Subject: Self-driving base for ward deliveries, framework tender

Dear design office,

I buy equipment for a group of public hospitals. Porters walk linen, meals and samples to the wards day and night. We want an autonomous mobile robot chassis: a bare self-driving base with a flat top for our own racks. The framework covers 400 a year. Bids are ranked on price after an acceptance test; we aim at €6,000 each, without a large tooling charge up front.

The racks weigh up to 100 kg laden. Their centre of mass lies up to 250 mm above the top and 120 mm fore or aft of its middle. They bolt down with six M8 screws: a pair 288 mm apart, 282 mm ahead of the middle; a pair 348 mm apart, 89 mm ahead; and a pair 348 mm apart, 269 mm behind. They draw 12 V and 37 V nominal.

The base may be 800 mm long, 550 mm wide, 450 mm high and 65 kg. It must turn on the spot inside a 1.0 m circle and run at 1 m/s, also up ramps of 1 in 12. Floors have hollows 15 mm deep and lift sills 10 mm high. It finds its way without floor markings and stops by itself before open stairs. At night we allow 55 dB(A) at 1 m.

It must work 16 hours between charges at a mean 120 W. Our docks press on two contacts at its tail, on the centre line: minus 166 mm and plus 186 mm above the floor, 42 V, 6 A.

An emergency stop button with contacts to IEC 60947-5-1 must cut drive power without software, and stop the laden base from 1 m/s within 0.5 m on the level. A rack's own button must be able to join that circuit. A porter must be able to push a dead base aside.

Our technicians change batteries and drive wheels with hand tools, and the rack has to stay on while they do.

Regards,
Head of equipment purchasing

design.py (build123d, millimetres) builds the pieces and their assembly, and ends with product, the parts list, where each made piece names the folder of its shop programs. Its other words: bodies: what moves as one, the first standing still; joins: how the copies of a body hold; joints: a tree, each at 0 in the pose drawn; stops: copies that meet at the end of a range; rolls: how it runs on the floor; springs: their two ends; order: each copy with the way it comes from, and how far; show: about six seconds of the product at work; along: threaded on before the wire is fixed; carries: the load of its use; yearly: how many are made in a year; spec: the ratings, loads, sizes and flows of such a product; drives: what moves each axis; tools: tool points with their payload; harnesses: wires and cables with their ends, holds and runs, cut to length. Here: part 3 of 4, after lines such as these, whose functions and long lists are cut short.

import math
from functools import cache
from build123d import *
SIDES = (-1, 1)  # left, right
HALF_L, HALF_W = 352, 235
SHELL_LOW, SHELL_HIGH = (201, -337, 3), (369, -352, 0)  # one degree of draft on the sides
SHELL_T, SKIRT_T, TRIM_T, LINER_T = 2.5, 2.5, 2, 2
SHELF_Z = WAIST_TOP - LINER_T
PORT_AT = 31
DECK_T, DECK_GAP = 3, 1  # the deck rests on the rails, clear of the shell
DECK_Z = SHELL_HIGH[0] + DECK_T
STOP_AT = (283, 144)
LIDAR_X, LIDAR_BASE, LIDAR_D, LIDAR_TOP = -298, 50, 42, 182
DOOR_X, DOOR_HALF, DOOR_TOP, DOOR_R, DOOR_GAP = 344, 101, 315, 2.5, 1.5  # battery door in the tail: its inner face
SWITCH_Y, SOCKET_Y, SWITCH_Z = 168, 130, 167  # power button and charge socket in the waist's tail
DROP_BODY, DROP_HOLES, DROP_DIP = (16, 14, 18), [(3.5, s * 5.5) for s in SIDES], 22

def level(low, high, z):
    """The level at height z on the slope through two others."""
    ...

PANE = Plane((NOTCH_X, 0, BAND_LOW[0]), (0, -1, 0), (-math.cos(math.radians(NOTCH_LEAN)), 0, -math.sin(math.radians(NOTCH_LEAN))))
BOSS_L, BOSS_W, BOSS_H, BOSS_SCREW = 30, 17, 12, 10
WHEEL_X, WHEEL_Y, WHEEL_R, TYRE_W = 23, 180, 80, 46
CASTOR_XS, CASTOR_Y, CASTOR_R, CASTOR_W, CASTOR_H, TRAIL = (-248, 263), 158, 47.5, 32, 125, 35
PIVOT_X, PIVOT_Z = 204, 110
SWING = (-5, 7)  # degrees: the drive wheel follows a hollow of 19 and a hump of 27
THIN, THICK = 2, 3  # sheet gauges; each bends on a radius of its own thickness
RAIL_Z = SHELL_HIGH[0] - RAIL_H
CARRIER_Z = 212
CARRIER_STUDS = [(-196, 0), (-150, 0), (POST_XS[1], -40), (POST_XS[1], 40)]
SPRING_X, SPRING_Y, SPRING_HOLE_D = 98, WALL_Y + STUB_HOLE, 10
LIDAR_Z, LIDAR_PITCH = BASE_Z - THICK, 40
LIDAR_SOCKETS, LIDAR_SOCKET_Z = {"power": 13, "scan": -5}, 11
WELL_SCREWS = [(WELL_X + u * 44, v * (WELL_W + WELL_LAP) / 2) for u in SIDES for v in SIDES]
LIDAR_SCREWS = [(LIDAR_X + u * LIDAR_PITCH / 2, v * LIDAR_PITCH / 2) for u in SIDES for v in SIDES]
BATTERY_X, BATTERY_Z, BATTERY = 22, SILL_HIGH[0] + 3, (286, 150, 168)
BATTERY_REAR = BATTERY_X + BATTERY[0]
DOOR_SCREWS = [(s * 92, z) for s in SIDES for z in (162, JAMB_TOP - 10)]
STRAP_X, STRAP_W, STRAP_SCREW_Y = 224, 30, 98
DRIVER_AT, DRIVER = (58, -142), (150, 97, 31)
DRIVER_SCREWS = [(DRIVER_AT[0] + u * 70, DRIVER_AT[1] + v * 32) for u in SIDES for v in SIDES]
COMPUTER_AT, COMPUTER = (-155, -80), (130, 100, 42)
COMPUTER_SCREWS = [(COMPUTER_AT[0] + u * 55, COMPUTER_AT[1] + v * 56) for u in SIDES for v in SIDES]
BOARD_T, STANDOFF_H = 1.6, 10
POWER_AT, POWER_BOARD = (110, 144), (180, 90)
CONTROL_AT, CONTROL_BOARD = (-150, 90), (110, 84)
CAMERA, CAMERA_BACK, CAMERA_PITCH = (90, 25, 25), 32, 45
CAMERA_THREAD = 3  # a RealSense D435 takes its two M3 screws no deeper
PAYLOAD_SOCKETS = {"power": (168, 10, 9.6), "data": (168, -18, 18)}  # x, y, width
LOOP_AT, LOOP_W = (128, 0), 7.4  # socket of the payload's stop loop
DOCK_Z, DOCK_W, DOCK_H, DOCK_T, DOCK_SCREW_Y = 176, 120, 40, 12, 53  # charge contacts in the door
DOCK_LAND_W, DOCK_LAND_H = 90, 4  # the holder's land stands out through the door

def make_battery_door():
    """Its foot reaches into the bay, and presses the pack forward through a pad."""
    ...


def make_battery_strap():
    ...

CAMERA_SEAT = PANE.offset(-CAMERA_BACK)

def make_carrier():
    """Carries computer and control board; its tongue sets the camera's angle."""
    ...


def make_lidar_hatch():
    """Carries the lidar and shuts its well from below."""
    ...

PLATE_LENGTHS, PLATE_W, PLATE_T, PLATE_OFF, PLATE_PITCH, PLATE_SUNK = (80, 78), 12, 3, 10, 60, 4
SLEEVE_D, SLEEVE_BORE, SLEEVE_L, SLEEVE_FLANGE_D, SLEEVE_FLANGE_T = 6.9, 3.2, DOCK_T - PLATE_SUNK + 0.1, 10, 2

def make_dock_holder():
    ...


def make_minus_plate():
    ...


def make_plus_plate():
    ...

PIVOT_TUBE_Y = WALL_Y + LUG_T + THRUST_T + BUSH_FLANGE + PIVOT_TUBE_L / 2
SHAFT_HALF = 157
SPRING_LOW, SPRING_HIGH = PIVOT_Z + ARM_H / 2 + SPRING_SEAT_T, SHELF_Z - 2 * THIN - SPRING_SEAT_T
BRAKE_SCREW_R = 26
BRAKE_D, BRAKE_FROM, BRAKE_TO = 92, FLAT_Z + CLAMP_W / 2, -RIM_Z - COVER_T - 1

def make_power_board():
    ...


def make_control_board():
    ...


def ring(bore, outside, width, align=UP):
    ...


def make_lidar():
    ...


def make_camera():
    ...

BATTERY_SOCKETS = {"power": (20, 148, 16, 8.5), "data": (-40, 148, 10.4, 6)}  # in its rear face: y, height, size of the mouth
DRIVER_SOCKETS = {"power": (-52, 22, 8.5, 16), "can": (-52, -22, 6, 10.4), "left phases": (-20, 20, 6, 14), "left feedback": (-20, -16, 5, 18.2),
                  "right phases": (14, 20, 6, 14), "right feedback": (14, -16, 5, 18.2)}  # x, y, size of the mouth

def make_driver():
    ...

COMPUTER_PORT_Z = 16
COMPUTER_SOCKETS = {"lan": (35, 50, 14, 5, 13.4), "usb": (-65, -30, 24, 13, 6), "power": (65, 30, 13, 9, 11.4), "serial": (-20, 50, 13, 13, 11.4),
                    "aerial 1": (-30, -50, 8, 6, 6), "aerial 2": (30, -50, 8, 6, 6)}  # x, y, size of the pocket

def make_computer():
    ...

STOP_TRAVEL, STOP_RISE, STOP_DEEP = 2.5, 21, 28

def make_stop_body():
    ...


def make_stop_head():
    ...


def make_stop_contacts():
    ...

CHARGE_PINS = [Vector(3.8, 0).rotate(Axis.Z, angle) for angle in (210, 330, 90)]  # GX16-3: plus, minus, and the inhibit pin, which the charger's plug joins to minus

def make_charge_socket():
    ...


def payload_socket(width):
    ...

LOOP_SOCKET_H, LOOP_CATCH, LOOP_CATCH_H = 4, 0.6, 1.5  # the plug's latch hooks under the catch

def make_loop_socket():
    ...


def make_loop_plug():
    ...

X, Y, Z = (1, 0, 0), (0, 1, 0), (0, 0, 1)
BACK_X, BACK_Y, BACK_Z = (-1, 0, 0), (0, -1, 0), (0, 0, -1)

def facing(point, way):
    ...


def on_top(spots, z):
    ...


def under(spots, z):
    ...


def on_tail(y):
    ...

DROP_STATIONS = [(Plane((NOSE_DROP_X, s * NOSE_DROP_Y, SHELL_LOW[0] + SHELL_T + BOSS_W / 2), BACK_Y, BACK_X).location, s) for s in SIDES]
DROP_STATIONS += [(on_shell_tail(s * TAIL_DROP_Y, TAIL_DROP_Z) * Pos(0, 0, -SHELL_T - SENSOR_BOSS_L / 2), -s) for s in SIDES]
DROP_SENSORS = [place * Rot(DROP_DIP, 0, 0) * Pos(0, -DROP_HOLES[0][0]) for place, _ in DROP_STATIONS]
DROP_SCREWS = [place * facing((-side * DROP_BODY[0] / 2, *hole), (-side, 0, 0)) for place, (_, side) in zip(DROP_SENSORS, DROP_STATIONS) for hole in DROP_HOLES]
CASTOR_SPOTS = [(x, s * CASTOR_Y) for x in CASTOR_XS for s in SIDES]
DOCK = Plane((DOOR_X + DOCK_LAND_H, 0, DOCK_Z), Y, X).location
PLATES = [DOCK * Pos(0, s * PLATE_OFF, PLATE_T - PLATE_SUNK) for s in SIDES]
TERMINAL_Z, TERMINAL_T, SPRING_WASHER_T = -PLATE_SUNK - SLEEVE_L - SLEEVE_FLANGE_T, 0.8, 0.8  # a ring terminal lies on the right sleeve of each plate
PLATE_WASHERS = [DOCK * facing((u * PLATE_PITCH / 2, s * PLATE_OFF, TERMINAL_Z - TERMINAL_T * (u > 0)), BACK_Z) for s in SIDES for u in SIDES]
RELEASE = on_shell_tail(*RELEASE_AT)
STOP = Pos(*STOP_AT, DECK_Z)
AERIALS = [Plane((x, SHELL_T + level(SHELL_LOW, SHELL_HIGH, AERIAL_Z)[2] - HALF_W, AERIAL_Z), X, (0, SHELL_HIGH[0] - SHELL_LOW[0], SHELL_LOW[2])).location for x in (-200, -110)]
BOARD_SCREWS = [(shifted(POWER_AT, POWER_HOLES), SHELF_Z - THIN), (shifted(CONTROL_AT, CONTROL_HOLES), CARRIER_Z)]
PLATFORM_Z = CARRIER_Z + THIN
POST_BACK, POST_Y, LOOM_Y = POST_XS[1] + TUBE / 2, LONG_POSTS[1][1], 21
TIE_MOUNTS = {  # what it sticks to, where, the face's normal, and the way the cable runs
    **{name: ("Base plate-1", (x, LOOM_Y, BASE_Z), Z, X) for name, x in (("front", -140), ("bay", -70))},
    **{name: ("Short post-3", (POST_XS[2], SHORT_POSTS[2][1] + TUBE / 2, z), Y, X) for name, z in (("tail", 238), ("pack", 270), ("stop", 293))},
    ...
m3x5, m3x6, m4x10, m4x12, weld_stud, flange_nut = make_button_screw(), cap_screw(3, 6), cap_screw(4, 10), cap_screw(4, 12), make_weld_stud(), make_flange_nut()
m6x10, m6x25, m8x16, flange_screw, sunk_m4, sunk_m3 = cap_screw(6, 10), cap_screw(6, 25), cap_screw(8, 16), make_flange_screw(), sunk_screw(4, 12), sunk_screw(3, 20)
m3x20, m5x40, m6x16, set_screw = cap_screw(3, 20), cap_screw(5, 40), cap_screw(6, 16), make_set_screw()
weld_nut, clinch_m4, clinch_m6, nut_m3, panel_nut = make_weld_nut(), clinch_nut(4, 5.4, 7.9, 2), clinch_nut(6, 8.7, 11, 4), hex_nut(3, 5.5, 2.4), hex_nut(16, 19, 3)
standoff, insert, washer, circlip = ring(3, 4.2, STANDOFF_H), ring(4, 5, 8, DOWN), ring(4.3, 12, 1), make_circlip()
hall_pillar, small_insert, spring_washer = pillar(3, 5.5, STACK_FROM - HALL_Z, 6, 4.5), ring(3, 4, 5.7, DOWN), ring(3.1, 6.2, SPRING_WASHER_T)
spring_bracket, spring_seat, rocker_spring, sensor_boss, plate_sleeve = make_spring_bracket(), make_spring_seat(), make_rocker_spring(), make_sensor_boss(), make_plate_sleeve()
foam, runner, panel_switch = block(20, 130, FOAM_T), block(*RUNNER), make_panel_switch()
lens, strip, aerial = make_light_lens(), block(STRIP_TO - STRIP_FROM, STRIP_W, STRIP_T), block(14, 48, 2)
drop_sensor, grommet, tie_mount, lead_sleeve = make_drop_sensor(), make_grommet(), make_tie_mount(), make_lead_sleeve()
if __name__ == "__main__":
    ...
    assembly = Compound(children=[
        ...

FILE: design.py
        make_battery_strap(),  # Battery strap-1
        *[Pos(STRAP_X, s * STRAP_SCREW_Y, SHELF_Z + THICK) * m6x10 for s in SIDES],  # Strap screw
        Pos(*DRIVER_AT, SHELF_Z) * make_driver(),  # Motor driver-1
        Pos(*POWER_AT, SHELF_Z - THIN + STANDOFF_H) * make_power_board(),  # Power board-1
        make_carrier(),  # Carrier-1
        Pos(*COMPUTER_AT, PLATFORM_Z) * make_computer(),  # Computer-1
        Pos(*CONTROL_AT, CARRIER_Z + STANDOFF_H) * make_control_board(),  # Control board-1
        *[place * m4x10 for place in on_top(DRIVER_SCREWS, SHELF_Z + 4) + on_top(COMPUTER_SCREWS, PLATFORM_Z + 4)],  # Unit screw
        *[place * flange_nut for place in on_top(CARRIER_STUDS, PLATFORM_Z)],  # Carrier nut
        *[place * m3x6 for spots, z in BOARD_SCREWS for place in on_top(spots, z + STANDOFF_H + BOARD_T)],  # Board screw
        CAMERA_SEAT.location * Pos(0, PORT_AT) * make_camera(),  # Depth camera-1
        *[CAMERA_SEAT.location * facing((s * CAMERA_PITCH / 2, PORT_AT, -THIN), BACK_Z) * m3x5 for s in SIDES],  # Camera screw
        *[place * drop_sensor for place in DROP_SENSORS],  # Drop sensor
        *[place * Location((side * (DROP_BODY[0] + BOSS_H) / 2, 0), (0, -90, 0)) * sensor_boss for place, side in DROP_STATIONS],  # Sensor boss
        *[place * Pos(0, 0, -DROP_BODY[0]) * small_insert for place in DROP_SCREWS],  # Sensor insert
        *[place * m3x20 for place in DROP_SCREWS],  # Drop sensor screw
        make_lidar_hatch(),  # Lidar hatch-1
        Pos(LIDAR_X, 0, LIDAR_Z) * make_lidar(),  # Lidar-1
        *[place * m3x6 for place in under(LIDAR_SCREWS + WELL_SCREWS, LIDAR_Z - THIN)],  # Sensor screw
        *[place * aerial for place in AERIALS],  # Aerial
        STOP * make_stop_body(),  # Emergency stop body-1
        STOP * make_stop_head(),  # Emergency stop head-1
        STOP * Pos(0, 0, -DECK_T - 4) * ring(16, 20, 4),  # Emergency stop nut-1
        STOP * make_stop_contacts(),  # Emergency stop contacts-1
        on_tail(SWITCH_Y) * panel_switch,  # Power button-1
        RELEASE * panel_switch,  # Brake release-1
        on_tail(SOCKET_Y) * make_charge_socket(),  # Charge socket-1
        *[on_tail(y) * Pos(0, 0, -LINER_T - 3) * panel_nut for y in (SWITCH_Y, SOCKET_Y)],  # Panel nut
        RELEASE * Pos(0, 0, -SHELL_T - 3) * panel_nut,  # Panel nut-3
        Pos(*PAYLOAD_SOCKETS["power"][:2], RAIL_Z + THIN) * payload_socket(PAYLOAD_SOCKETS["power"][2]),  # Payload power socket-1
        Pos(*PAYLOAD_SOCKETS["data"][:2], RAIL_Z + THIN) * payload_socket(PAYLOAD_SOCKETS["data"][2]),  # Payload data socket-1
        Pos(*LOOP_AT, RAIL_Z + THIN) * make_loop_socket(),  # Stop loop socket-1
        Pos(*LOOP_AT, RAIL_Z + THIN + LOOP_SOCKET_H) * make_loop_plug(),  # Stop loop plug-1
        make_battery_door(),  # Battery door-1
        *[facing((DOOR_X + THIN, y, z), X) * flange_screw for y, z in DOOR_SCREWS],  # Door screw
        DOCK * make_dock_holder(),  # Dock holder-1
        PLATES[0] * make_minus_plate(),  # Minus plate-1
        PLATES[1] * make_plus_plate(),  # Plus plate-1
        *[place * Pos(s * PLATE_PITCH / 2, 0) * sunk_m3 for place in PLATES for s in SIDES],  # Plate screw
        *[place * Pos(s * PLATE_PITCH / 2, 0, -PLATE_T - SLEEVE_L) * plate_sleeve for place in PLATES for s in SIDES],  # Plate sleeve
        *[place * spring_washer for place in PLATE_WASHERS],  # Plate washer
        *[place * Pos(0, 0, SPRING_WASHER_T) * nut_m3 for place in PLATE_WASHERS],  # Plate nut
        *[DOCK * Pos(s * DOCK_SCREW_Y, 0, -DOCK_LAND_H) * insert for s in SIDES],  # Insert
        *[facing((DOOR_X + THIN, s * DOCK_SCREW_Y, DOCK_Z), X) * flange_screw for s in SIDES],  # Dock screw
    ])


# ---------------------------------------------------------------- product
def each(piece, first, last=None):
    """Copies 1 to first, or first to last."""
    return [f"{piece}-{n}" for n in (range(first, last + 1) if last else range(1, first + 1))]


def made(material, finish, *names):
    return {name: {"folder": name.lower().replace(" ", "_"), "material": material, "finish": finish} for name in names}


def unit(name, material, finish, grams, **words):
    return {"bought": name, "material": material, "finish": finish, "grams": grams, **words}


def thread(male, d, pitch, start, end, at=(0, 0)):
    return {"male": male, "d": d, "pitch": pitch, "from": [*at, start], "to": [*at, end]}


def put(copies, way=None, travel=30):
    return {"put": [copies] if isinstance(copies, str) else copies, **({"from": list(way), "travel": travel} if way else {})}


def joined(how, piece, *others):
    return [[other, piece, how] for other in others]


def mounts_on(*hosts):
    return [put(MOUNT[name], normal, 140 if normal == Z else 20) for name, (host, _, normal, _) in TIE_MOUNTS.items() if host.startswith(hosts)]


MOUNT = dict(zip(TIE_MOUNTS, each("Tie mount", len(TIE_MOUNTS))))
STEEL, BLACK = "mild steel S235", "black paint"
MOTOR = "frameless outer-rotor hub motor 112 x 24, 27 slots, 30 poles, 36 V, 7 N m rated, 20 N m peak"
CASTOR = "swivel castor, top plate 92 x 64, 95 x 32 polyurethane, double ball race, 100 kg"
STOP_BUTTON = "emergency stop button 16 mm, 28 mm head, twist release, 2 NC contacts certified to IEC 60947-5-1, JST XH socket"
BRAKE = "flat spring-applied brake 92 x 24, 10 N m, 36 V 10 W, square drive 44, with release screws"
BUFFER = "rubber foot with stud 30 x 15, M8 x 20, 40 kg"
LOOP = "Micro-Fit panel socket 2x2 with leads and bridging plug"
LOCKED = ("Brake screw", "Shaft screw", "Clamp screw", "Strap screw", "Castor screw", "Hub screw", "Hall screw", "Lug screw", "Unit screw", "Post screw", "Board screw")
PATCHED = ("Camera screw", "Sensor screw", "Drop sensor screw", "Cover screw")  # beside ABS and polycarbonate, which a liquid thread lock cracks
PIECES = {
    **made(STEEL, BLACK, "Base plate", "Front beam", "Rear beam", "Left wall", "Right wall", "Battery tray", "Short post", "Long post", "Post cap", "Backbone", "Post tie",
           "Cross tube", "Left rail", "Right rail", "Deck bridge", "Socket tray", "Socket well", "Deck lug", "Deck stiffener", "Lidar hatch", "Tube foot",
           "Pivot lug", "Stop bar", "Skirt rib", "Spring bracket", "Rocker", "Castor seat", "Axle seat", "Pivot tube"),
    **made(STEEL, "#38383a paint", "Deck"),
    **made(STEEL, "zinc steel", "Battery strap"),
    **made("steel C45", "blackened steel", "Pivot shaft", "Axle"),
    **made("aluminium 6061-T6", "aluminium", "Axle clamp", "Stator carrier"),
    **made("aluminium 5052-H32", "aluminium", "Carrier"),
    **made("aluminium 5052-H32", "white paint", "Battery door"),
    **made("spring steel", "zinc steel", "Rocker spring"),
    **made("aluminium A356", "#343436 paint", "Hub", "Hub cover"),
    **made("rubber NR", "#303032 rubber", "Tyre", "Battery pad"),
    **made("acetal (POM)", "black plastic", "Spring seat"),
    **made("PC V0", "black plastic", "Dock holder"),
    **made("ABS", "white plastic", "Skirt", "Shell", "Cover boss", "Sensor boss"),
    **made("ABS", "chrome", "Sill trim", "Band trim"),
    **made("ABS", "black plastic", "Slot liner"),
    **made("acrylic", "#2c2c2e plastic", "Camera window"),  # black acrylic that passes infrared
    **made("acrylic", "#00f0f5 plastic", "Light lens"),
    **made("copper", "nickel", "Minus plate", "Plus plate"),
    **made("brass C360", "nickel", "Plate sleeve"),
    **made("FR4", "green", "Power board", "Control board", "Hall and encoder board"),
    "Motor stator": unit(MOTOR, "electrical steel", "steel", 520),
    "Motor winding": unit(MOTOR, "copper", "copper", 240),
    "Motor rotor": unit(MOTOR, "steel", "nickel", 390),
    "Brake body": unit(BRAKE, "steel", "blackened steel", 800, threads=[thread(False, 5, 0.8, BRAKE_FROM, BRAKE_FROM + 11, (s * BRAKE_SCREW_R, 0)) for s in SIDES]),
    "Brake disc": unit(BRAKE, "phenolic laminate", "dark grey", 30),
    "Hall latch": unit("bipolar Hall latch SS460S, flat TO-92, 3 to 24 V", "epoxy", "black plastic", 0.1),
    "Encoder ring": unit("magnetic encoder ring 50 x 42 x 3.7, 72 poles, 5760 counts a turn", "ferrite", "dark grey", 10),
    "Castor plate": unit(CASTOR, "zinc steel", "#343436 paint", 220),
    "Castor fork": unit(CASTOR, "zinc steel", "#343436 paint", 290),
    "Castor wheel": unit(CASTOR, "rubber", "#303032 rubber", 210),
    "Battery": unit("lithium-ion battery pack 37 V 52 Ah, 1924 Wh, 10S11P NMC cells 21700, with handle, protection board, thermistor and RS232", "ABS", "blue plastic", 11000),
    "Motor driver": unit("dual hub servo driver 24 to 48 V, 2 x 15 A, 30 A peak, CAN", "aluminium", "dark grey paint", 420),
    "Computer": unit("fanless navigation computer 12 V 20 W with dual-band Wi-Fi", "aluminium", "aluminium", 620),
    "Lidar": unit("2D lidar scanner 270 degrees, 25 m, Ethernet, 12 V 4 W", "PC", "#1c1c1e plastic", 160, threads=[thread(False, 3, 0.5, 0, 9, (x - LIDAR_X, y)) for x, y in LIDAR_SCREWS]),
    "Depth camera": unit("stereo depth camera 90 x 25 x 25, USB-C, 5 V 2.5 W", "aluminium", "aluminium", 75, threads=[thread(False, 3, 0.5, 0, CAMERA_THREAD, (s * CAMERA_PITCH / 2, 0)) for s in SIDES]),
    "Drop sensor": unit("infrared time-of-flight drop sensor 5 V 0.1 W, 50 to 2000 mm, 4 degree beam, 100 Hz", "ABS", "black plastic", 6),
    "LED strip": unit("sleeved LED strip 340 x 10, cyan, 12 V 2.4 W", "PVC", "white plastic", 16),
    "Aerial": unit("stick-on Wi-Fi aerial 2.4 and 5 GHz with coax lead", "FR4", "black plastic", 4),
    "Emergency stop body": unit(STOP_BUTTON, "pa6", "#d81e24 plastic", 5, threads=[thread(True, 16, 1, -10, -0.5)]),
    "Emergency stop head": unit(STOP_BUTTON, "pa6", "#d81e24 plastic", 6),
    "Emergency stop nut": unit(STOP_BUTTON, "pa6", "grey plastic", 1.5, threads=[thread(False, 16, 1, 0, 4)]),
    "Emergency stop contacts": unit(STOP_BUTTON, "pa6", "grey plastic", 5),
    **{name: unit("latching panel push switch 16 mm, 48 V 2 A", "stainless steel", "stainless steel", 14, threads=[thread(True, 16, 1, -14, 0)]) for name in ("Power button", "Brake release")},
    "Charge socket": unit("round panel socket 16 mm, front flange, 3 pins, 125 V 7 A", "zinc", "nickel", 12, threads=[thread(True, 16, 1, -12, 0)]),
    "Panel nut": unit("panel nut M16 x 1, 19 across flats", "brass", "nickel", 2.5, threads=[thread(False, 16, 1, 0, 3)]),
    "Payload power socket": unit("Mini-Fit panel socket 2x2 with leads", "pa6", "white plastic", 3),
    "Payload data socket": unit("Mini-Fit panel socket 2x4 with leads", "pa6", "white plastic", 5),
    "Stop loop socket": unit(LOOP, "pa6", "black plastic", 1.5),
    "Stop loop plug": unit(LOOP, "pa6", "black plastic", 1),
    "Grommet": unit("rubber grommet for a 40 mm hole, 40 x 32, 3 mm panel", "rubber", "black rubber", 6),
    "Lead sleeve": unit("rubber sleeve grommet for a 10 mm hole and 7 mm cable", "rubber", "black rubber", 0.6),

    "Battery foam": unit("self-adhesive soft EPDM foam tape 20 x 10, 130 long, 30 kPa, faced with slick PE film", "foam", "black rubber", 3),
    "Battery runner": unit("self-adhesive nylon wear strip 25 x 1, 285 long", "pa6", "white plastic", 8),
    "Plate washer": unit("spring lock washer M3, DIN 127 B, 3.1 x 6.2 x 0.8", "zinc steel", "zinc steel", 0.11),
    "Side foam": unit("self-adhesive soft EPDM foam tape 20 x 4.5, 60 long, 30 kPa, faced with slick PE film", "foam", "black rubber", 1),
    "Thrust shim": unit("shim ring 20 x 28 x 1, steel, DIN 988", "steel strip, cold rolled", "steel", 2.4),
    **{name: unit("flanged button head screw M4 x 10, ISO 7380-2, with nylon patch", "steel, class 10.9", "zinc steel", 1.5, threads=[thread(True, 4, 0.7, 0, -10)])
       for name in ("Skirt screw", "Shell screw", "Door screw", "Dock screw")},
    "Shim": unit("shim ring 22 x 32 x 0.3, steel, DIN 988", "steel strip, cold rolled", "steel", 1),
    "Weld stud": unit("weld stud M4 x 10, ISO 13918 PT, steel 4.8, copper plated", STEEL, "copper", 0.9, threads=[thread(True, 4, 0.7, 2, 10)]),
    "Tie mount": unit("self-adhesive cable tie mount 19 x 19", "pa6", "white plastic", 1),
    "Bush": unit("flanged composite bush 20 x 23 x 16.5, flange 30", "mild steel strip with sintered bronze and PTFE lining", "tin-plated steel", 16),
    "Buffer": unit(BUFFER, "rubber", "black rubber", 9.4),
    "Buffer stud": unit(BUFFER, "zinc steel", "zinc steel", 16.3, threads=[thread(True, 8, 1.25, 0, 20)]),
    "Circlip": unit("shaft circlip DIN 471 20 x 1.2, groove 19 x 1.3", "spring steel", "blackened steel", 1.3, flexible=True),
    "Key": unit("parallel key DIN6885 A 6 x 6 x 14, steel C45", "steel C45", "bright steel", 3.6),
    "Weld nut": unit("hexagon weld nut DIN 929 M8", "mild steel", BLACK, 6, threads=[thread(False, 8, 1.25, 0, 6.5)]),
    "Carrier nut": unit("serrated flange nut M4, class 8, zinc plated", "steel, class 8", "zinc steel", 1.5, threads=[thread(False, 4, 0.7, 0, 4.6)]),
    "Cover washer": unit("large or penny washer ISO7093 M4, 12 x 1, zinc steel", "mild steel", "zinc steel", 0.8),
    "Hall pillar": unit("male-female hexagon standoff M3 x 6 + 6, 5.5 across flats, brass", "brass", "brass", 1.4, threads=[thread(True, 3, 0.5, 0, -6), thread(False, 3, 0.5, 6, 1.5)]),
    **{name: {"bought": size + " with thread lock" * (name in LOCKED) + " with nylon patch" * (name in PATCHED)} for size, names in {
        "BEARING 6201": ("Hub bearing inner ring", "Hub bearing outer ring"), "BEARING 6003": ("Cover bearing inner ring", "Cover bearing outer ring"),  # both 2RS C3
        "ISO7380 M3x5": ("Hall screw", "Camera screw"), "ISO4762 M3x6": ("Board screw", "Sensor screw"), "ISO4762 M3x20": ("Drop sensor screw",), "ISO4762 M4x10": ("Lug screw", "Unit screw"),
        "ISO4762 M4x12": ("Cover screw",), "ISO4762 M5x40": ("Brake screw",), "ISO4762 M6x10": ("Strap screw",), "ISO4762 M6x16": ("Post screw",),
        "ISO2338 3x8": ("Stator dowel",), "ISO2338 4x16": ("Seat dowel",),
        "ISO4762 M6x25": ("Clamp screw",), "ISO4026 M5x8": ("Shaft screw",), "ISO4762 M8x16": ("Castor screw",), "ISO10642 M4x12": ("Hub screw",),
        "ISO10642 M3x20": ("Plate screw",), "ISO4032 M3": ("Plate nut",), "CLINCH M4": ("Clinch nut M4",), "CLINCH M6": ("Clinch nut M6",),
        "STANDOFF M3x10": ("Standoff",), "INSERT M3x5.7": ("Sensor insert",), "INSERT M4x8": ("Insert",)}.items() for name in names},
    "Deck screw": {"bought": "ISO10642 M4x12 with thread lock", "finish": "blackened steel"},
}

HANDS = ((1, "left", -1), (2, "right", 1))
CORNERS = ("front left", "front right", "rear left", "rear right")
BODIES = {"chassis": [], "stop head": ["Emergency stop head-1"]}
JOINTS = [{"name": "stop button", "type": "slide", "on": "chassis", "moves": "stop head", "at": [*STOP_AT, DECK_Z + STOP_RISE], "axis": BACK_Z, "range": [0, STOP_TRAVEL],
           "holds_by": ["Emergency stop body-1", "Emergency stop head-1"]}]
# The frames are MIG-welded; nuts are projection-welded, studs are discharge-welded and the deck's lug is spot-welded. ABS and acrylic are bonded with methacrylate adhesive.
JOINS = [
    *joined("weld", "Base plate-1", "Front beam-1", "Left wall-1", "Right wall-1", *each("Long post", 2), *each("Pivot lug", 2)),
    *joined("weld", "Front beam-1", "Short post-1", "Left wall-1", "Right wall-1", *each("Weld nut", 8)),
    *joined("weld", "Rear beam-1", *each("Short post", 2, 3), "Left wall-1", "Right wall-1"),
    *joined("weld", "Left wall-1", "Long post-1", "Short post-2", "Battery tray-1", "Pivot lug-1", "Skirt rib-1", "Spring bracket-1", *each("Stop bar", 2)), ["Stop bar-1", "Short post-2", "weld"],
    *joined("weld", "Right wall-1", "Long post-2", "Short post-3", "Battery tray-1", "Pivot lug-2", "Skirt rib-2", "Spring bracket-2", *each("Stop bar", 3, 4)), ["Stop bar-3", "Short post-3", "weld"],
    *joined("weld", "Post tie-1", *each("Long post", 2), "Backbone-1", *each("Weld stud", 3, 4)), *joined("weld", "Backbone-1", "Short post-1", *each("Weld stud", 2)),
    *[[cap, post, "weld"] for cap, post in zip(each("Post cap", 5), each("Short post", 3) + each("Long post", 2))],
    *joined("weld", "Left rail-1", *each("Cross tube", 3), "Deck bridge-1", "Deck stiffener-1", "Socket tray-1", *each("Weld nut", 9, 14)[::2]),
    *joined("weld", "Right rail-1", *each("Cross tube", 3), "Deck bridge-1", "Deck stiffener-1", "Socket tray-1", *each("Weld nut", 9, 14)[1::2]),
    ["Tube foot-1", "Cross tube-1", "weld"], *joined("weld", "Cross tube-3", *each("Tube foot", 2, 3)), *joined("weld", "Cross tube-2", *each("Tube foot", 4, 5)),
    ["Socket well-1", "Socket tray-1", "weld"], ["Deck lug-1", "Deck-1", "weld"],
    *joined("press", "Left wall-1", "Clinch nut M6-1", *each("Clinch nut M4", 3), *each("Clinch nut M4", 7, 10), *each("Clinch nut M4", 19, 20)),
    *joined("press", "Right wall-1", "Clinch nut M6-2", *each("Clinch nut M4", 4, 6), *each("Clinch nut M4", 21, 22), *each("Standoff", 6)),
    *joined("press", "Dock holder-1", *each("Insert", 9, 10)),
    *[join for n in range(1, 5) for join in joined("press", f"Sensor boss-{n}", *each("Sensor insert", 2 * n - 1, 2 * n))],
    *joined("press", "Carrier-1", *each("Clinch nut M4", 11, 14), *each("Standoff", 7, 10)),
    *joined("press", "Deck bridge-1", *each("Clinch nut M4", 15, 16)), *joined("press", "Socket tray-1", *each("Clinch nut M4", 17, 18)),
    *[[insert, boss, "press"] for insert, boss in zip(each("Insert", 8), each("Cover boss", 8))],
    *joined("glue", "Skirt-1", *each("Cover boss", 4)), *joined("glue", "Shell-1", *each("Cover boss", 5, 8), *each("Sensor boss", 4), "Camera window-1", *each("Aerial", 2)),
    *joined("glue", "Slot liner-1", "Sill trim-1", *each("Light lens", 2)),
    *[[MOUNT[name], host, "glue"] for name, (host, *_) in TIE_MOUNTS.items()],
    *joined("glue", "Battery tray-1", *each("Battery runner", 2), "Battery foam-2"), ["Battery foam-1", "Battery strap-1", "glue"], ["Battery pad-1", "Battery door-1", "glue"],
    ["Side foam-1", "Left wall-1", "glue"], ["Side foam-2", "Right wall-1", "glue"],
    *joined("snap", "Socket tray-1", "Payload power socket-1", "Payload data socket-1", "Stop loop socket-1"), ["Stop loop plug-1", "Stop loop socket-1", "snap"],
]
STOPS, SPRINGS, DRIVES, ROCKER_STEPS, DRIVE_STEPS, DROP_STEPS = [], [], [], [], [], []
for n, hand, s in HANDS:
    out, inward = (0, s, 0), (0, -s, 0)
    pair, clamp_screws, hub_screws, latches = (2 * n - 1, 2 * n), each("Clamp screw", 4 * n - 3, 4 * n), each("Hub screw", 6 * n - 5, 6 * n), each("Hall latch", 3 * n - 2, 3 * n)
    BODIES[f"{hand} arm"] = [f"{piece}-{n}" for piece in ("Rocker", "Castor seat", "Axle seat", "Pivot tube", "Axle clamp", "Brake body", "Axle", "Lead sleeve", "Key", "Stator carrier", "Stator dowel",
                                                          "Motor stator", "Motor winding", "Hall and encoder board", "Hub bearing inner ring", "Cover bearing inner ring")]
    BODIES[f"{hand} arm"] += clamp_screws + latches + [copy for piece in ("Bush", "Seat dowel", "Brake screw", "Hall pillar", "Hall screw") for copy in each(piece, *pair)]
    BODIES[f"{hand} arm"] += [f"Spring seat-{n}", f"Castor plate-{n + 2}", *each("Castor screw", 4 * n + 5, 4 * n + 8)]
    BODIES[f"{hand} wheel"] = [f"{piece}-{n}" for piece in ("Hub", "Tyre", "Motor rotor", "Hub cover", "Brake disc", "Encoder ring", "Shim", "Hub bearing outer ring", "Cover bearing outer ring")] + hub_screws
    JOINTS += [{"name": f"{hand} suspension", "type": "hinge", "on": "chassis", "moves": f"{hand} arm", "at": [PIVOT_X, s * PIVOT_TUBE_Y, PIVOT_Z], "axis": Y, "range": list(SWING)},
               {"name": f"{hand} wheel", "type": "hinge", "on": f"{hand} arm", "moves": f"{hand} wheel", "at": [WHEEL_X, s * WHEEL_Y, WHEEL_R], "axis": BACK_Y}]
    STOPS += [{"joint": f"{hand} suspension", "at": angle, "between": [f"{piece}-{n}", f"Buffer-{k}"]} for angle, piece, k in zip(SWING, ("Castor seat", "Rocker"), pair)]
    SPRINGS += [{"copy": f"Rocker spring-{n}", "from": [f"{hand} arm", [SPRING_X, s * SPRING_Y, SPRING_LOW]], "to": ["chassis", [SPRING_X, s * SPRING_Y, SPRING_HIGH]]}]
    DRIVES += [{"joint": f"{hand} wheel", "by": [f"Motor stator-{n}", f"Motor rotor-{n}"], "rated": 7, "peak": 20, "speed": 720, "brake": True}]  # 720 degrees a second is 1 m/s
    JOINS += [*joined("weld", f"Rocker-{n}", f"Pivot tube-{n}", f"Castor seat-{n}", f"Axle seat-{n}"), *joined("press", f"Pivot tube-{n}", *each("Bush", *pair)),
              [f"Castor seat-{n}", f"Pivot tube-{n}", "weld"],  # flare-bevel seam that stops 5 short of the tube's ends; the bore is reamed afterwards
              *joined("press", f"Axle seat-{n}", *each("Seat dowel", *pair)), *joined("press", f"Axle-{n}", f"Lead sleeve-{n}", f"Stator carrier-{n}"),
              [f"Stator dowel-{n}", f"Stator carrier-{n}", "press"], *joined("glue", f"Motor stator-{n}", *latches), *joined("solder", f"Hall and encoder board-{n}", *latches),
              [f"Motor stator-{n}", f"Stator carrier-{n}", "glue"], [f"Motor rotor-{n}", f"Hub-{n}", "glue"], [f"Tyre-{n}", f"Hub-{n}", "overmould"],
              [f"Hub bearing outer ring-{n}", f"Hub-{n}", "press"], [f"Cover bearing outer ring-{n}", f"Hub cover-{n}", "press"],
              [f"Spring seat-{n}", f"Rocker-{n}", "press"], [f"Spring seat-{n + 2}", f"Spring bracket-{n}", "press"],
              [f"Encoder ring-{n}", f"Hub cover-{n}", "glue"], [f"LED strip-{n}", f"Light lens-{n}", "glue"]]
    ROCKER_STEPS += [
        {"group": f"{hand} rocker", "steps": [put(f"Rocker-{n}"), put(f"Pivot tube-{n}", out, 40), put(f"Castor seat-{n}", Z), put(f"Axle seat-{n}", BACK_Z),
                                              put(f"Bush-{pair[0]}", BACK_Y), put(f"Bush-{pair[1]}", Y), put(each("Seat dowel", *pair), BACK_Z), put(f"Spring seat-{n}", Z)]},
        put(f"Spring seat-{n + 2}", BACK_Z), put(f"Rocker spring-{n}", BACK_Z),
        put(f"@{hand} rocker", BACK_Z, 60), put(f"Thrust shim-{pair[0]}", BACK_Z, 40)]  # a strap holds the rocker up against its spring until the shaft is in
    DRIVE_STEPS += [
        {"group": f"{hand} hub", "steps": [put(f"Hub-{n}"), put(f"Tyre-{n}", out, 70),
                                           put(f"Motor rotor-{n}", inward, 50), put(f"Shim-{n}", inward, 65), put([f"Hub bearing inner ring-{n}", f"Hub bearing outer ring-{n}"], inward, 65)]},
        {"group": f"{hand} cover", "steps": [put(f"Hub cover-{n}"), put([f"Cover bearing inner ring-{n}", f"Cover bearing outer ring-{n}"], out), put(f"Encoder ring-{n}", out)]},
        {"group": f"{hand} motor", "steps": [
            put(f"Axle-{n}"), put(f"Lead sleeve-{n}", inward), put(f"Key-{n}", Z), put(f"Stator carrier-{n}", out, 50), put(f"Stator dowel-{n}", BACK_Z),
            put([f"Motor stator-{n}", f"Motor winding-{n}"], inward, 120), put(latches + each("Hall pillar", *pair), inward), put(f"Hall and encoder board-{n}", inward),
            put(each("Hall screw", *pair), inward), put(f"@{hand} hub", out, 70), put(f"@{hand} cover", inward, 80), put(hub_screws, inward),
            put([f"Brake body-{n}", f"Brake disc-{n}"], inward, 75), put(f"Axle clamp-{n}", inward, 50), put(each("Brake screw", *pair), inward, 50)]},
        put(f"@{hand} motor", BACK_Z, 80), put(clamp_screws, BACK_Z, 35)]
for n, (corner, (x, y), host) in enumerate(zip(CORNERS, CASTOR_SPOTS, ("chassis", "chassis", "left arm", "right arm")), 1):
    BODIES |= {f"{corner} fork": [f"Castor fork-{n}"], f"{corner} castor": [f"Castor wheel-{n}"]}
    JOINTS += [{"name": f"{corner} swivel", "type": "hinge", "on": host, "moves": f"{corner} fork", "at": [x, y, CASTOR_H - 10], "axis": Z},
               {"name": f"{corner} castor", "type": "hinge", "on": f"{corner} fork", "moves": f"{corner} castor", "at": [x + math.copysign(TRAIL, x), y, CASTOR_R], "axis": BACK_Y}]
    out, pair = (0, math.copysign(1, y), 0), (2 * n - 1, 2 * n)
    DROP_STEPS += [{"group": f"{corner} drop sensor", "steps": [put(f"Sensor boss-{n}"), put(each("Sensor insert", *pair), out), put(f"Drop sensor-{n}", out), put(each("Drop sensor screw", *pair), out)]},
                   put(f"@{corner} drop sensor", Z if x < 0 else BACK_X)]

ORDER = [
    {"group": "front beam", "steps": [put("Front beam-1"), put(each("Weld nut", 8), Z), put("Short post-1", Z)]},
    {"group": "rear beam", "steps": [put("Rear beam-1"), put(each("Short post", 2, 3), Z)]},
    {"group": "left wall", "steps": [put("Left wall-1"), put(["Clinch nut M6-1", *each("Clinch nut M4", 3), *each("Clinch nut M4", 7, 10)], BACK_Z), put(each("Clinch nut M4", 19, 20), BACK_X)]},
    {"group": "right wall", "steps": [put("Right wall-1"), put(["Clinch nut M6-2", *each("Clinch nut M4", 4, 6), *each("Standoff", 6)], BACK_Z), put(each("Clinch nut M4", 21, 22), BACK_X)]},
    put("Base plate-1"), put("@front beam", Z), put(each("Long post", 2), Z), put("Post tie-1", Z, 130), put("Backbone-1", Z, 130),
    put("@left wall", Z, 220), put("@right wall", Z, 220), put("@rear beam", BACK_Z, 220), put("Battery tray-1", X, 340), put(each("Post cap", 5) + each("Weld stud", 4), Z),
    *[put([f"Pivot lug-{n}", f"Spring bracket-{n}", *each("Stop bar", 2 * n - 1, 2 * n)], (0, s, 0)) for n, _, s in HANDS], *[put(f"Skirt rib-{n}", (0, s, 0), 150) for n, _, s in HANDS],
    put(each("Grommet", 2), Z), *mounts_on("Base plate", "Short post", "Long post", "Post tie"), *[put([f"Buffer stud-{n}", f"Buffer-{n}"], BACK_Z) for n in range(1, 5)],
    *ROCKER_STEPS, put("Pivot shaft-1", Y, 2 * SHAFT_HALF), *[put(copy, (0, s, 0)) for n, _, s in HANDS for copy in (f"Thrust shim-{2 * n}", f"Circlip-{n}")], put(each("Shaft screw", 2), BACK_Z),
    *[put([f"Castor plate-{n}", f"Castor fork-{n}", f"Castor wheel-{n}"], BACK_Z, 40) for n in range(1, 5)], put(each("Castor screw", 16), BACK_Z, 20),
    *DRIVE_STEPS,
    {"group": "scanner", "steps": [put("Lidar hatch-1"), put("Lidar-1", Z), put(each("Sensor screw", 4), BACK_Z)]},
    put("@scanner", BACK_Z, 90), put(each("Sensor screw", 5, 8), BACK_Z),
    put("Motor driver-1", Z), put(each("Unit screw", 4), Z, 45), put("Power board-1", Z), put(each("Board screw", 6), Z, 40),
    {"group": "strap", "steps": [put("Battery strap-1"), put("Battery foam-1", BACK_Z, 130)]},
    put([*each("Battery runner", 2), *each("Side foam", 2), "Battery foam-2"], Z, 80), put("@strap", Z, 130), put(each("Strap screw", 2), Z),
    {"group": "skirt", "steps": [put("Skirt-1"), put(each("Cover boss", 2), Y), put(each("Cover boss", 3, 4), BACK_Y), put(each("Insert", 4), BACK_Z)]},
    put("@skirt", Z, 240), put(each("Skirt screw", 4), BACK_Z),
    {"group": "waist", "steps": [put("Slot liner-1"), put("Light lens-1", Y), put("Light lens-2", BACK_Y), put("LED strip-1", Y), put("LED strip-2", BACK_Y),
                                 put(["Power button-1", "Charge socket-1"], tuple(on_tail(0).z_axis.direction), 35), put(each("Panel nut", 2), tuple(-on_tail(0).z_axis.direction)), put("Sill trim-1", BACK_Z)]},
    put("@waist", Z, 210),
    put("Band trim-1", Z, 140),
    {"group": "shell", "steps": [put("Shell-1"), put([*each("Cover boss", 5, 6), *each("Aerial", 2)], Y), put(each("Cover boss", 7, 8), BACK_Y), put(each("Insert", 5, 8), Z),
                                 put("Camera window-1", tuple(PANE.z_dir)), *DROP_STEPS,
                                 put("Brake release-1", tuple(RELEASE.z_axis.direction), 35), put("Panel nut-3", tuple(-RELEASE.z_axis.direction))]},
    put("@shell", Z, 140), put(each("Cover washer", 6), Z), put(each("Cover screw", 6), Z),
    {"group": "navigation", "steps": [
        put("Carrier-1"), put([*each("Clinch nut M4", 11, 14), *each("Standoff", 7, 10)], BACK_Z), put("Depth camera-1", tuple(PANE.z_dir)), put(each("Camera screw", 2), tuple(-PANE.z_dir)),
        *mounts_on("Carrier"), put(["Computer-1", "Control board-1"], Z), put([*each("Unit screw", 5, 8), *each("Board screw", 7, 10)], Z, 55)]},
    put("@navigation", Z, 125), put(each("Carrier nut", 4), Z),
    {"group": "left rail", "steps": [put("Left rail-1"), put(each("Weld nut", 9, 14)[::2], BACK_Z)]},
    {"group": "right rail", "steps": [put("Right rail-1"), put(each("Weld nut", 9, 14)[1::2], BACK_Z)]},
    {"group": "top frame", "steps": [put(each("Cross tube", 3)), put(each("Tube foot", 5), BACK_Z), put("@left rail", Z), put("@right rail", Z),
                                     put(["Deck bridge-1", "Deck stiffener-1", "Socket tray-1"], Z), put("Socket well-1", Z), put(each("Clinch nut M4", 15, 18), BACK_Z),
                                     put(["Payload power socket-1", "Payload data socket-1"], Z), put(["Stop loop socket-1", "Stop loop plug-1"], Z), *mounts_on("Cross tube", "Socket tray")]},
    put("@top frame", Z, 60), put([*each("Post screw", 5), *each("Shell screw", 4)], Z, 60),
    {"group": "deck", "steps": [put("Deck-1"), put("Deck lug-1", BACK_Z), put(["Emergency stop body-1", "Emergency stop head-1"], Z), put("Emergency stop nut-1", BACK_Z),
                                put("Emergency stop contacts-1", BACK_Z)]},
    put("@deck", Z, 45), put([*each("Deck screw", 2), *each("Lug screw", 2)], Z, 40),
    put("Battery-1", X, 340),
    {"group": "dock", "steps": [put("Dock holder-1"), put(each("Insert", 9, 10), X), put(["Minus plate-1", "Plus plate-1"], X), put(each("Plate sleeve", 4), BACK_X),
                                put(each("Plate screw", 4), X), put(each("Plate washer", 4), BACK_X), put(each("Plate nut", 4), BACK_X)]},
    {"group": "door", "steps": [put("Battery door-1"), {"put": ["@dock"], "path": [[-6, 0, 0], [0, 0, 60]]}, put(each("Dock screw", 2), X), put("Battery pad-1", BACK_X)]},
    put("@door", X, 50), put(each("Door screw", 4), X),
]

# ---------------------------------------------------------------- wiring
# Rails: 37 V, 15 A fuse, from the battery through the main relay (its coil is on the power button); all four relays break 20 A at 200 V DC
#        MOTOR 37 V, 6 A rated and 16 A peak, through two motor relays in series to the dual driver, whose capacitors are first charged through a PTC across the second
#        brakes 37 V 0.6 A, 2 A fuse, from behind the first motor relay, switched on the low side
#        payload 37 V, 5 A fuse, from behind the first motor relay, and through a relay that opens with the second
#        12 V 5 A from the power board's converter: computer 3 A, control board with lidar and lights 2 A, payload 2 A (switched off by a stop), each fused
#        5 V 0.5 A and 3.3 V on the control board, and a short-proof 5 V of its own for the payload's data port; 5 V for Halls and encoders from the driver, for the camera from the computer
#        charging, 42 V 6 A, from dock plates or socket through a diode each and a 7.5 A fuse
# Motors, with their Halls and encoders: driver channels left and right; brakes: power board J10 and J11; all by the motor leads and drive looms, which part under the base plate.
# Lidar: computer's Ethernet and control board J7, by the sensor loom. Drop sensors: control board J5, J6, J12 and J13, by the drop loom. Depth camera: computer's USB.
# Stop button, by the stop lead: each contact opens one motor relay, cuts the payload's power and lets both brakes close, as does any loss of power. They stop the laden robot
# from 1 m/s in 0.46 m (1.0 m down 1 in 12) and hold it on 8 degrees. Both channels also run through the stop loop socket, where a payload's own button replaces the bridging plug.
# The controller reads both channels and the MOTOR rail, tries each relay alone at every start, and keeps them off until it is reset.
# Brake release, by the release lead to power board J12: it feeds both brakes from ahead of the main relay (1 A fuse), with the robot off or stopped, and holds the first motor relay open.
# The converter shuts down at 31.5 V, which leaves the pack enough for it. The cable charger's plug also holds that relay open, by the socket's third pin.
POWER, CONTROL, NAVIGATION = "Power board-1", "Control board-1", "@navigation"


def point_on(place, *point):
    return list((place * Pos(*point)).position)


def end(on, by, at, out, row=None, **words):
    return {"on": on, "by": by, "at": list(at), "out": list(out), **({"row": list(row)} if row else {}), **words}


def header(board, ref, **words):
    return {"board": board, "ref": ref, **words}


def at_driver(socket, by, **words):
    return end("Motor driver-1", by, point_on(Pos(*DRIVER_AT, SHELF_Z), *DRIVER_SOCKETS[socket][:2], DRIVER[2]), Z, Y, **words)


def at_battery(socket, by):
    return end("Battery-1", by, point_on(Pos(BATTERY_REAR, 0, BATTERY_Z), 0, *BATTERY_SOCKETS[socket][:2]), X, Y, after="Battery-1")


def at_lidar(socket, by):
    return end("Lidar-1", by, (LIDAR_X + LIDAR_BASE / 2, LIDAR_SOCKETS[socket], LIDAR_Z + LIDAR_SOCKET_Z), X, after="@scanner")


def at_computer(socket, by, out, **words):
    return end("Computer-1", by, point_on(Pos(*COMPUTER_AT, PLATFORM_Z), *COMPUTER_SOCKETS[socket][:2], COMPUTER_PORT_Z), out, Y if out[0] else X, **words)


def tie(mount, bundle, **words):
    _, at, normal, along = TIE_MOUNTS[mount]
    return {"tie": MOUNT[mount], "at": list(Vector(at) + Vector(normal) * (4.7 + bundle / 2)), "along": along, **words}


def taped(on, at, along, **words):
    return {"by": "tape", "on": on, "at": list(at), "along": along, **words}


def on_shell_side(x, s, z, bundle):
    return taped("Shell-1", (x, s * (HALF_W - level(SHELL_LOW, SHELL_HIGH, z)[2] - SHELL_T - bundle / 2 - 0.1), z), X)


def straight(a, b, size, *cores):
    """Pin to like pin; each core is (net, colour, amps)."""
    return [[net, f"{a}.{pin}", f"{b}.{pin}", f"{size} {colour}", amps] for pin, (net, colour, amps) in enumerate(cores, 1)]


def screened(a, b):
    """Hall and encoder signals, screened from the phases; the screen is on pin 8, and earthed in the driver only."""
    return {"kind": "7x0.08 screened cable", "d": 4.4, "from": a, "to": b, "cores": [[net, str(pin), str(pin), colour, amps] for pin, (net, colour, amps) in enumerate(FEEDBACK, 1)]}


FEEDBACK = (("+5V", "red", 0.04), ("HALL_U", "yellow", 0), ("ENC_A", "white", 0), ("HALL_V", "green", 0), ("ENC_B", "grey", 0), ("HALL_W", "blue", 0), ("GND", "black", 0.04))
PHASES = (("U", "yellow", 5), ("V", "green", 5), ("W", "blue", 5))
BRAKE_WIRES = (("BRAKE_FEED", "brown", 0.3), ("BRAKE_LOW", "white", 0.3))
DROP_PLUGS = {"FL": "j5", "FR": "j6", "RL": "j12", "RR": "j13"}  # front and rear, left and right
DROP_TAPES, DROP_LOOM_Z = (280, 140, 0), 222  # along the shell's sides
DOOR_PLUG = {"by": "XT30", "at": [330, 60, 246], "row": Y, "after": "@door"}
HARNESSES = [
    {"name": "Battery lead", "after": "@top frame", "ends": {"pack": at_battery("power", "XT60"), "board": header(POWER, "J1")},
     "holds": {"post": tie("pack", 7.3), "aft": tie("pack aft", 7.3), "fore": tie("pack fore", 7.3)},
     "runs": [["pack", 160, [333, 48, 292], [318, 92, 280], [290, 110, 271], "post", 120, "aft", 74, "fore", 145, [56, 106, 310], "board"]],
     "wires": straight("pack", "board", "AWG14 silicone", ("GND", "black", 10), ("BAT", "red", 10))},
    {"name": "Drive supply", "after": "@strap", "ends": {"board": header(POWER, "J2", keyed="female, where the battery inlet is male"), "driver": at_driver("power", "XT60")},
     "holds": {"right": tie("supply right", 7.3), "left": tie("supply left", 7.3)},
     "runs": [["board", 155, [48, 156, 266], [8, 114, 260], "right", 140, "left", 62, "driver"]],
     "wires": straight("board", "driver", "AWG14 silicone", ("GND", "black", 6), ("MOTOR", "red", 6))},
    {"name": "Sensor loom", "after": "Castor screw-16",  # the lidar is plugged below its well, before the hatch goes up
     "ends": {"lidar": at_lidar("power", "M8 3"), "scan": at_lidar("scan", "M8 4"), "j7": header(CONTROL, "J7", after=NAVIGATION), "lan": at_computer("lan", "RJ45", Y, after=NAVIGATION)},
     "holds": {"front": tie("front", 5.4), "bay": tie("bay", 5.4), "rise": tie("sensor rise", 5.4), "top": tie("sensors", 5.4, after=NAVIGATION)},
     "runs": [["lidar", 122, [-215, 30, 107], "front"], ["scan", 128, [-215, -24, 108], "front"],  # slack to unplug the lidar below the base plate
              {"via": ["front", 73, "bay", 145, [-14, LOOM_Y, 130], "rise", 110, [-14, 20, 234], [-40, 20, 236], "top"], "cover": "ties"},
              ["top", 57, "lan"], ["top", 80, [-106, 34, 240], [-115, 48, 248], "j7"]],
     "wires": [["+12V_CTL", "lidar.1", "j7.1", "AWG24 red", 0.35], ["GND", "lidar.3", "j7.2", "AWG24 black", 0.35]],  # M8, 3 poles, to IEC 61076-2-104: its pins are 1, 3 and 4
     "cables": [{"kind": "Cat6 slim", "d": 4, "from": "scan", "to": "lan"}]},
    {"name": "Drop loom", "after": "Carrier nut-4",
     "ends": {**{name: end(f"Drop sensor-{n}", "JST GH 3", point_on(place, 0, DROP_BODY[1] / 2, 0), place.y_axis.direction, Y, keyed=f"sleeve marked {name}")
                 for n, (name, place) in enumerate(zip(DROP_PLUGS, DROP_SENSORS), 1)},
              **{plug: header(CONTROL, plug.upper(), keyed=f"sleeve marked {name}") for name, plug in DROP_PLUGS.items()}},
     "holds": {**{f"{hand} {k}": on_shell_side(x, s, DROP_LOOM_Z, 2.6) for _, hand, s in HANDS for k, x in enumerate(DROP_TAPES, 1)},
               **{f"{hand} floor": taped("Shell-1", (-140, s * 176, SHELL_LOW[0] + SHELL_T + 1.4), X) for _, hand, s in HANDS},
               **{name: taped("Carrier-1", (-76, y, PLATFORM_Z + 1.9), Y) for name, y in (("left", -138), ("middle", -15), ("right", 138))}},
     "runs": [*[{"via": [f"F{hand[0].upper()}", 115, [-205, s * 186, 236], f"{hand} floor", 95, [-92, s * 170, 212], hand], "cover": "sleeve"} for _, hand, s in HANDS],
              *[{"via": [f"R{hand[0].upper()}", 105, [324, s * 200, 262], f"{hand} 1", 142, f"{hand} 2", 142, f"{hand} 3", 140, [-60, s * 200, 226], hand], "cover": "sleeve"} for _, hand, s in HANDS],
              {"via": ["left", 125, "middle"], "cover": "sleeve"},
              ["middle", 140, [-100, 8, 248], [-136, 42, 258], "j5"], ["middle", 140, [-90, 14, 250], [-112, 52, 262], "j12"],
              ["right", 150, [-100, 110, 262], [-126, 68, 262], "j6"], ["right", 180, [-112, 118, 262], [-176, 98, 258], "j13"]],
     "wires": [w for name, plug in DROP_PLUGS.items() for w in straight(name, plug, "AWG26", ("+5V", "red", 0.02), ("GND", "black", 0.02), (f"DROP_{name}", "yellow", 0))]},
    {"name": "Main loom", "after": "Carrier nut-4",
     "ends": {"link": header(POWER, "J7"), "out": header(POWER, "J8"), "j1": header(CONTROL, "J1"), "j2": header(CONTROL, "J2"), "j3": header(CONTROL, "J3"),
              "computer": at_computer("power", "pluggable 3.81 2", X), "pack": at_battery("data", "JST XH 3"), "driver": at_driver("can", "JST XH 3")},
     "holds": {"fork": {"at": [72, 150, 236], "along": [1, 0.3, 0]}, "right": tie("trunk right", 5.4), "branch": {"at": [-44, 70, 226], "along": Y}, "middle": tie("trunk middle", 5), "left": tie("trunk left", 3),
               "post": tie("pack data", 3), **{name: taped("Left wall-1", (x, -87, SHELF_Z + 1.6), X) for name, x in (("shelf", 40), ("aft", 150))}},
     "runs": [["link", 85, "fork"], ["out", 115, [140, 172, 250], "fork"], {"via": ["fork", 145, [30, 144, 232], [-15, 146, 226], "right", 44, "branch", 90, "middle"], "cover": "ties"},
              ["branch", 95, [-66, 96, 246], [-92, 108, 252], "j1"], ["branch", 85, [-70, 84, 244], [-93, 89, 250], "j2"], ["branch", 80, [-70, 72, 244], [-93, 72, 250], "j3"],
              ["middle", 60, "computer"],
              {"via": ["middle", 130, [-24, -42, 230], [10, -62, 222], "shelf", 112, "aft", 140, [205, -104, 245], "post", 140, [300, -104, 280], [326, -68, 292], "pack"], "cover": "twisted"},
              {"via": ["middle", 102, "left", 105, [-30, -150, 242], [-6, -162, 250], "driver"], "cover": "twisted"}],
     "wires": [*straight("link", "j1", "AWG24", ("+12V_CTL", "red", 1), ("GND", "black", 1), ("ENABLE_A", "white", 0), ("ENABLE_B", "grey", 0), ("BRAKE_OFF", "brown", 0), ("STOP_A_SENSE", "yellow", 0),
                         ("STOP_B_SENSE", "green", 0), ("BAT_SENSE", "orange", 0), ("MOTOR_SENSE", "blue", 0), ("DOCK_SENSE", "violet", 0)),
               *straight("out", "computer", "AWG20", ("+12V_PC", "red", 1.7), ("GND", "black", 1.7)),
               *straight("j2", "driver", "AWG24", ("CANH", "yellow", 0), ("CANL", "green", 0), ("GND", "black", 0)),
               *straight("j3", "pack", "AWG24", ("BAT_TX", "blue", 0), ("BAT_RX", "white", 0), ("GND", "black", 0))]},
    {"name": "Serial lead", "after": "Board screw-10", "ends": {"board": header(CONTROL, "J4"), "computer": at_computer("serial", "pluggable 3.81 3", Y)},
     "runs": [{"via": ["board", 95, [-175, 36, 250], "computer"], "cover": "twisted"}],
     "wires": straight("board", "computer", "AWG24", ("PC_TX", "blue", 0), ("PC_RX", "white", 0), ("GND", "black", 0))},
    {"name": "Camera lead", "after": "Board screw-10",
     "ends": {"camera": end("Depth camera-1", "USB-C", point_on(CAMERA_SEAT.location, CAMERA[0] / 2, PORT_AT, CAMERA[2] / 2), BACK_Y, PANE.z_dir), "computer": at_computer("usb", "USB-A", BACK_X)},
     "runs": [["camera", 90, "computer"]], "cables": [{"kind": "USB cable", "d": 4.5, "from": "computer", "to": "camera", "amps": 0.5}]},
    {"name": "Dock lead", "after": "Dock screw-2",  # it stays on the door, and is unplugged when the door is tilted open
     "ends": {**{pole: end(f"Plate screw-{2 * n}", "ring M3", point_on(DOCK, PLATE_PITCH / 2, s * PLATE_OFF, TERMINAL_Z), Y, BACK_X) for pole, n, s in (("minus", 1, -1), ("plus", 2, 1))},
              "plug": {**DOOR_PLUG, "out": BACK_Z, "mates": "Tail loom.door"}},
     "holds": {"door": taped("Battery door-1", (DOOR_X - 2.3, 64, 208), Z)},
     "runs": [["minus", 60, [332, 62, 180], "door"], ["plus", 42, "door"], ["door", 33, "plug"]],
     "wires": [["DOCK", "plus.1", "plug.1", "AWG18 silicone red", 6], ["GND", "minus.1", "plug.2", "AWG18 silicone black", 6]]},
    {"name": "Tail loom", "after": "@waist",
     "ends": {"button": end("Power button-1", "spade 2.8", point_on(on_tail(SWITCH_Y), 0, 0, -24), BACK_X, Y, pitch=7),
              "socket": end("Charge socket-1", "solder", point_on(on_tail(SOCKET_Y), 0, 0, -19), BACK_X, pins={str(n): point_on(on_tail(SOCKET_Y), at.X, at.Y, -19) for n, at in enumerate(CHARGE_PINS, 1)}),
              "door": {**DOOR_PLUG, "out": Z, "mates": "Dock lead.plug"},
              "j3": header(POWER, "J3"), "j5": header(POWER, "J5", keyed="sleeve marked DOCK"), "j6": header(POWER, "J6", keyed="sleeve marked CHARGER")},
     "holds": {"post": tie("tail", 6.4)},
     "runs": [["door", 140, [318, 74, 272], [300, 100, 250], "post"], ["button", 120, [292, 155, 195], "post"], ["socket", 110, [298, 132, 195], "post"],
              ["post", 95, [208, 142, 243], "j3"], ["post", 80, [208, 116, 245], "j5"], ["post", 85, [208, 128, 245], "j6"]],
     "wires": [*straight("button", "j3", "AWG22", ("BUTTON", "white", 0.02), ("GND", "black", 0.02)), ["INHIBIT", "socket.3", "j3.3", "AWG22 violet", 0],
               *straight("socket", "j6", "AWG18", ("CHARGER", "red", 6), ("GND", "black", 6)), *straight("door", "j5", "AWG18 silicone", ("DOCK", "red", 6), ("GND", "black", 6))]},
    {"name": "Release lead", "after": "Cover screw-6",
     "ends": {"switch": end("Brake release-1", "spade 2.8", point_on(RELEASE, 0, 0, -24), BACK_X, Y, pitch=7), "board": header(POWER, "J12")},
     "holds": {name: on_shell_side(x, 1, 290, 3.2) for name, x in (("aft", 255), ("fore", 150))},
     "runs": [{"via": ["switch", 135, [300, 160, 290], [296, 205, 290], "aft", 107, "fore", 125, [104, 196, 262], "board"], "cover": "sleeve"}],
     "wires": straight("switch", "board", "AWG22", ("RELEASE", "brown", 0.6), ("RELEASE_FEED", "orange", 0.6))},
    {"name": "Stop lead", "after": "@top frame",  # its loop lets the deck be lifted 200 to reach the plug
     "ends": {"board": header(POWER, "J4"), "button": end("Emergency stop contacts-1", "JST XH 4", point_on(STOP, 0, 0, -STOP_DEEP), BACK_Z, X),
              "loop": end("Stop loop socket-1", "lead", (*LOOP_AT, RAIL_Z - 8), BACK_Z, X)},
     "holds": {"post": tie("stop", 4), "fork": {"at": [180, 150, 296], "along": [0.3, -1, 0.5]}, "tray": tie("loop", 4)},
     "runs": [["board", 90, "fork", 95, "post"], ["fork", 115, [140, 112, 332], "tray", 85, [128, 16, 324], "loop"],
              {"via": ["post", 280, [282, 124, 280], [290, 165, 245], [255, 195, 240], [240, 170, 270], [274, 150, 305], "button"], "cover": "sleeve"}],
     "wires": [[net, a, b, f"AWG22 {colour}", 0.1] for net, a, b, colour in (
         ("+12V_CTL", "board.1", "loop.1", "red"), ("LOOP_A", "loop.2", "button.1", "white"), ("STOP_A", "button.2", "board.2", "orange"),
         ("+12V_CTL", "board.3", "loop.3", "brown"), ("LOOP_B", "loop.4", "button.3", "grey"), ("STOP_B", "button.4", "board.4", "yellow"))]},
    {"name": "Payload supply", "after": "@top frame",
     "ends": {"board": header(POWER, "J9"), "socket": end("Payload power socket-1", "lead", (*PAYLOAD_SOCKETS["power"][:2], RAIL_Z - 4), BACK_Z, X)},
     "holds": {"tray": tie("payload supply", 4.2)},
     "runs": [{"via": ["board", 160, [170, 122, 310], "tray", 80, [168, 26, 320], "socket"], "cover": "ties"}],
     "wires": straight("board", "socket", "AWG20", ("+37V_PAY", "orange", 4), ("GND", "black", 4), ("GND", "black", 2), ("+12V_PAY", "red", 2))},
    {"name": "Payload data", "after": "@top frame",
     "ends": {"board": header(CONTROL, "J8"), "socket": end("Payload data socket-1", "lead", (*PAYLOAD_SOCKETS["data"][:2], RAIL_Z - 4), BACK_Z, Y)},
     "holds": {"tube": tie("tube", 4), "tray": tie("payload data", 4)},
     "runs": [{"via": ["board", 205, [-135, 48, 290], "tube", 105, "tray", 115, [150, -16, 320], "socket"], "cover": "twisted"}],
     "wires": straight("board", "socket", "AWG24", ("PAY_CANH", "yellow", 0), ("PAY_CANL", "green", 0), ("GND", "black", 0.3), ("AUX_TX", "blue", 0), ("AUX_RX", "white", 0), ("+5V_PAY", "red", 0.3))},
]
# Left and right: free lengths and the points that the leads are dressed through
MOTOR_RISE = {"left": [95, [0, -46, 243]], "right": [190, [0, 10, 275]]}
MOTOR_PHASES, MOTOR_FEEDBACK = {"left": [90], "right": [135, [40, -112, 300]]}, {"left": [135, [16, -135, 284]], "right": [170, [40, -140, 302]]}
BRAKE_LEADS = {"left": [195, [10, -20, 236], [12, 56, 222], "shelf", 165, [16, 160, 236], [60, 178, 250]], "right": [95, [4, 66, 226], "shelf", 190, [8, 166, 240], [68, 182, 254]]}
INLINE_X = -122
LIGHT_LEADS = {"left": [125, "middle", 117, "far", 115, [-95, 140, 236], [-118, 134, 250]], "right": [85, [-100, 126, 246]]}
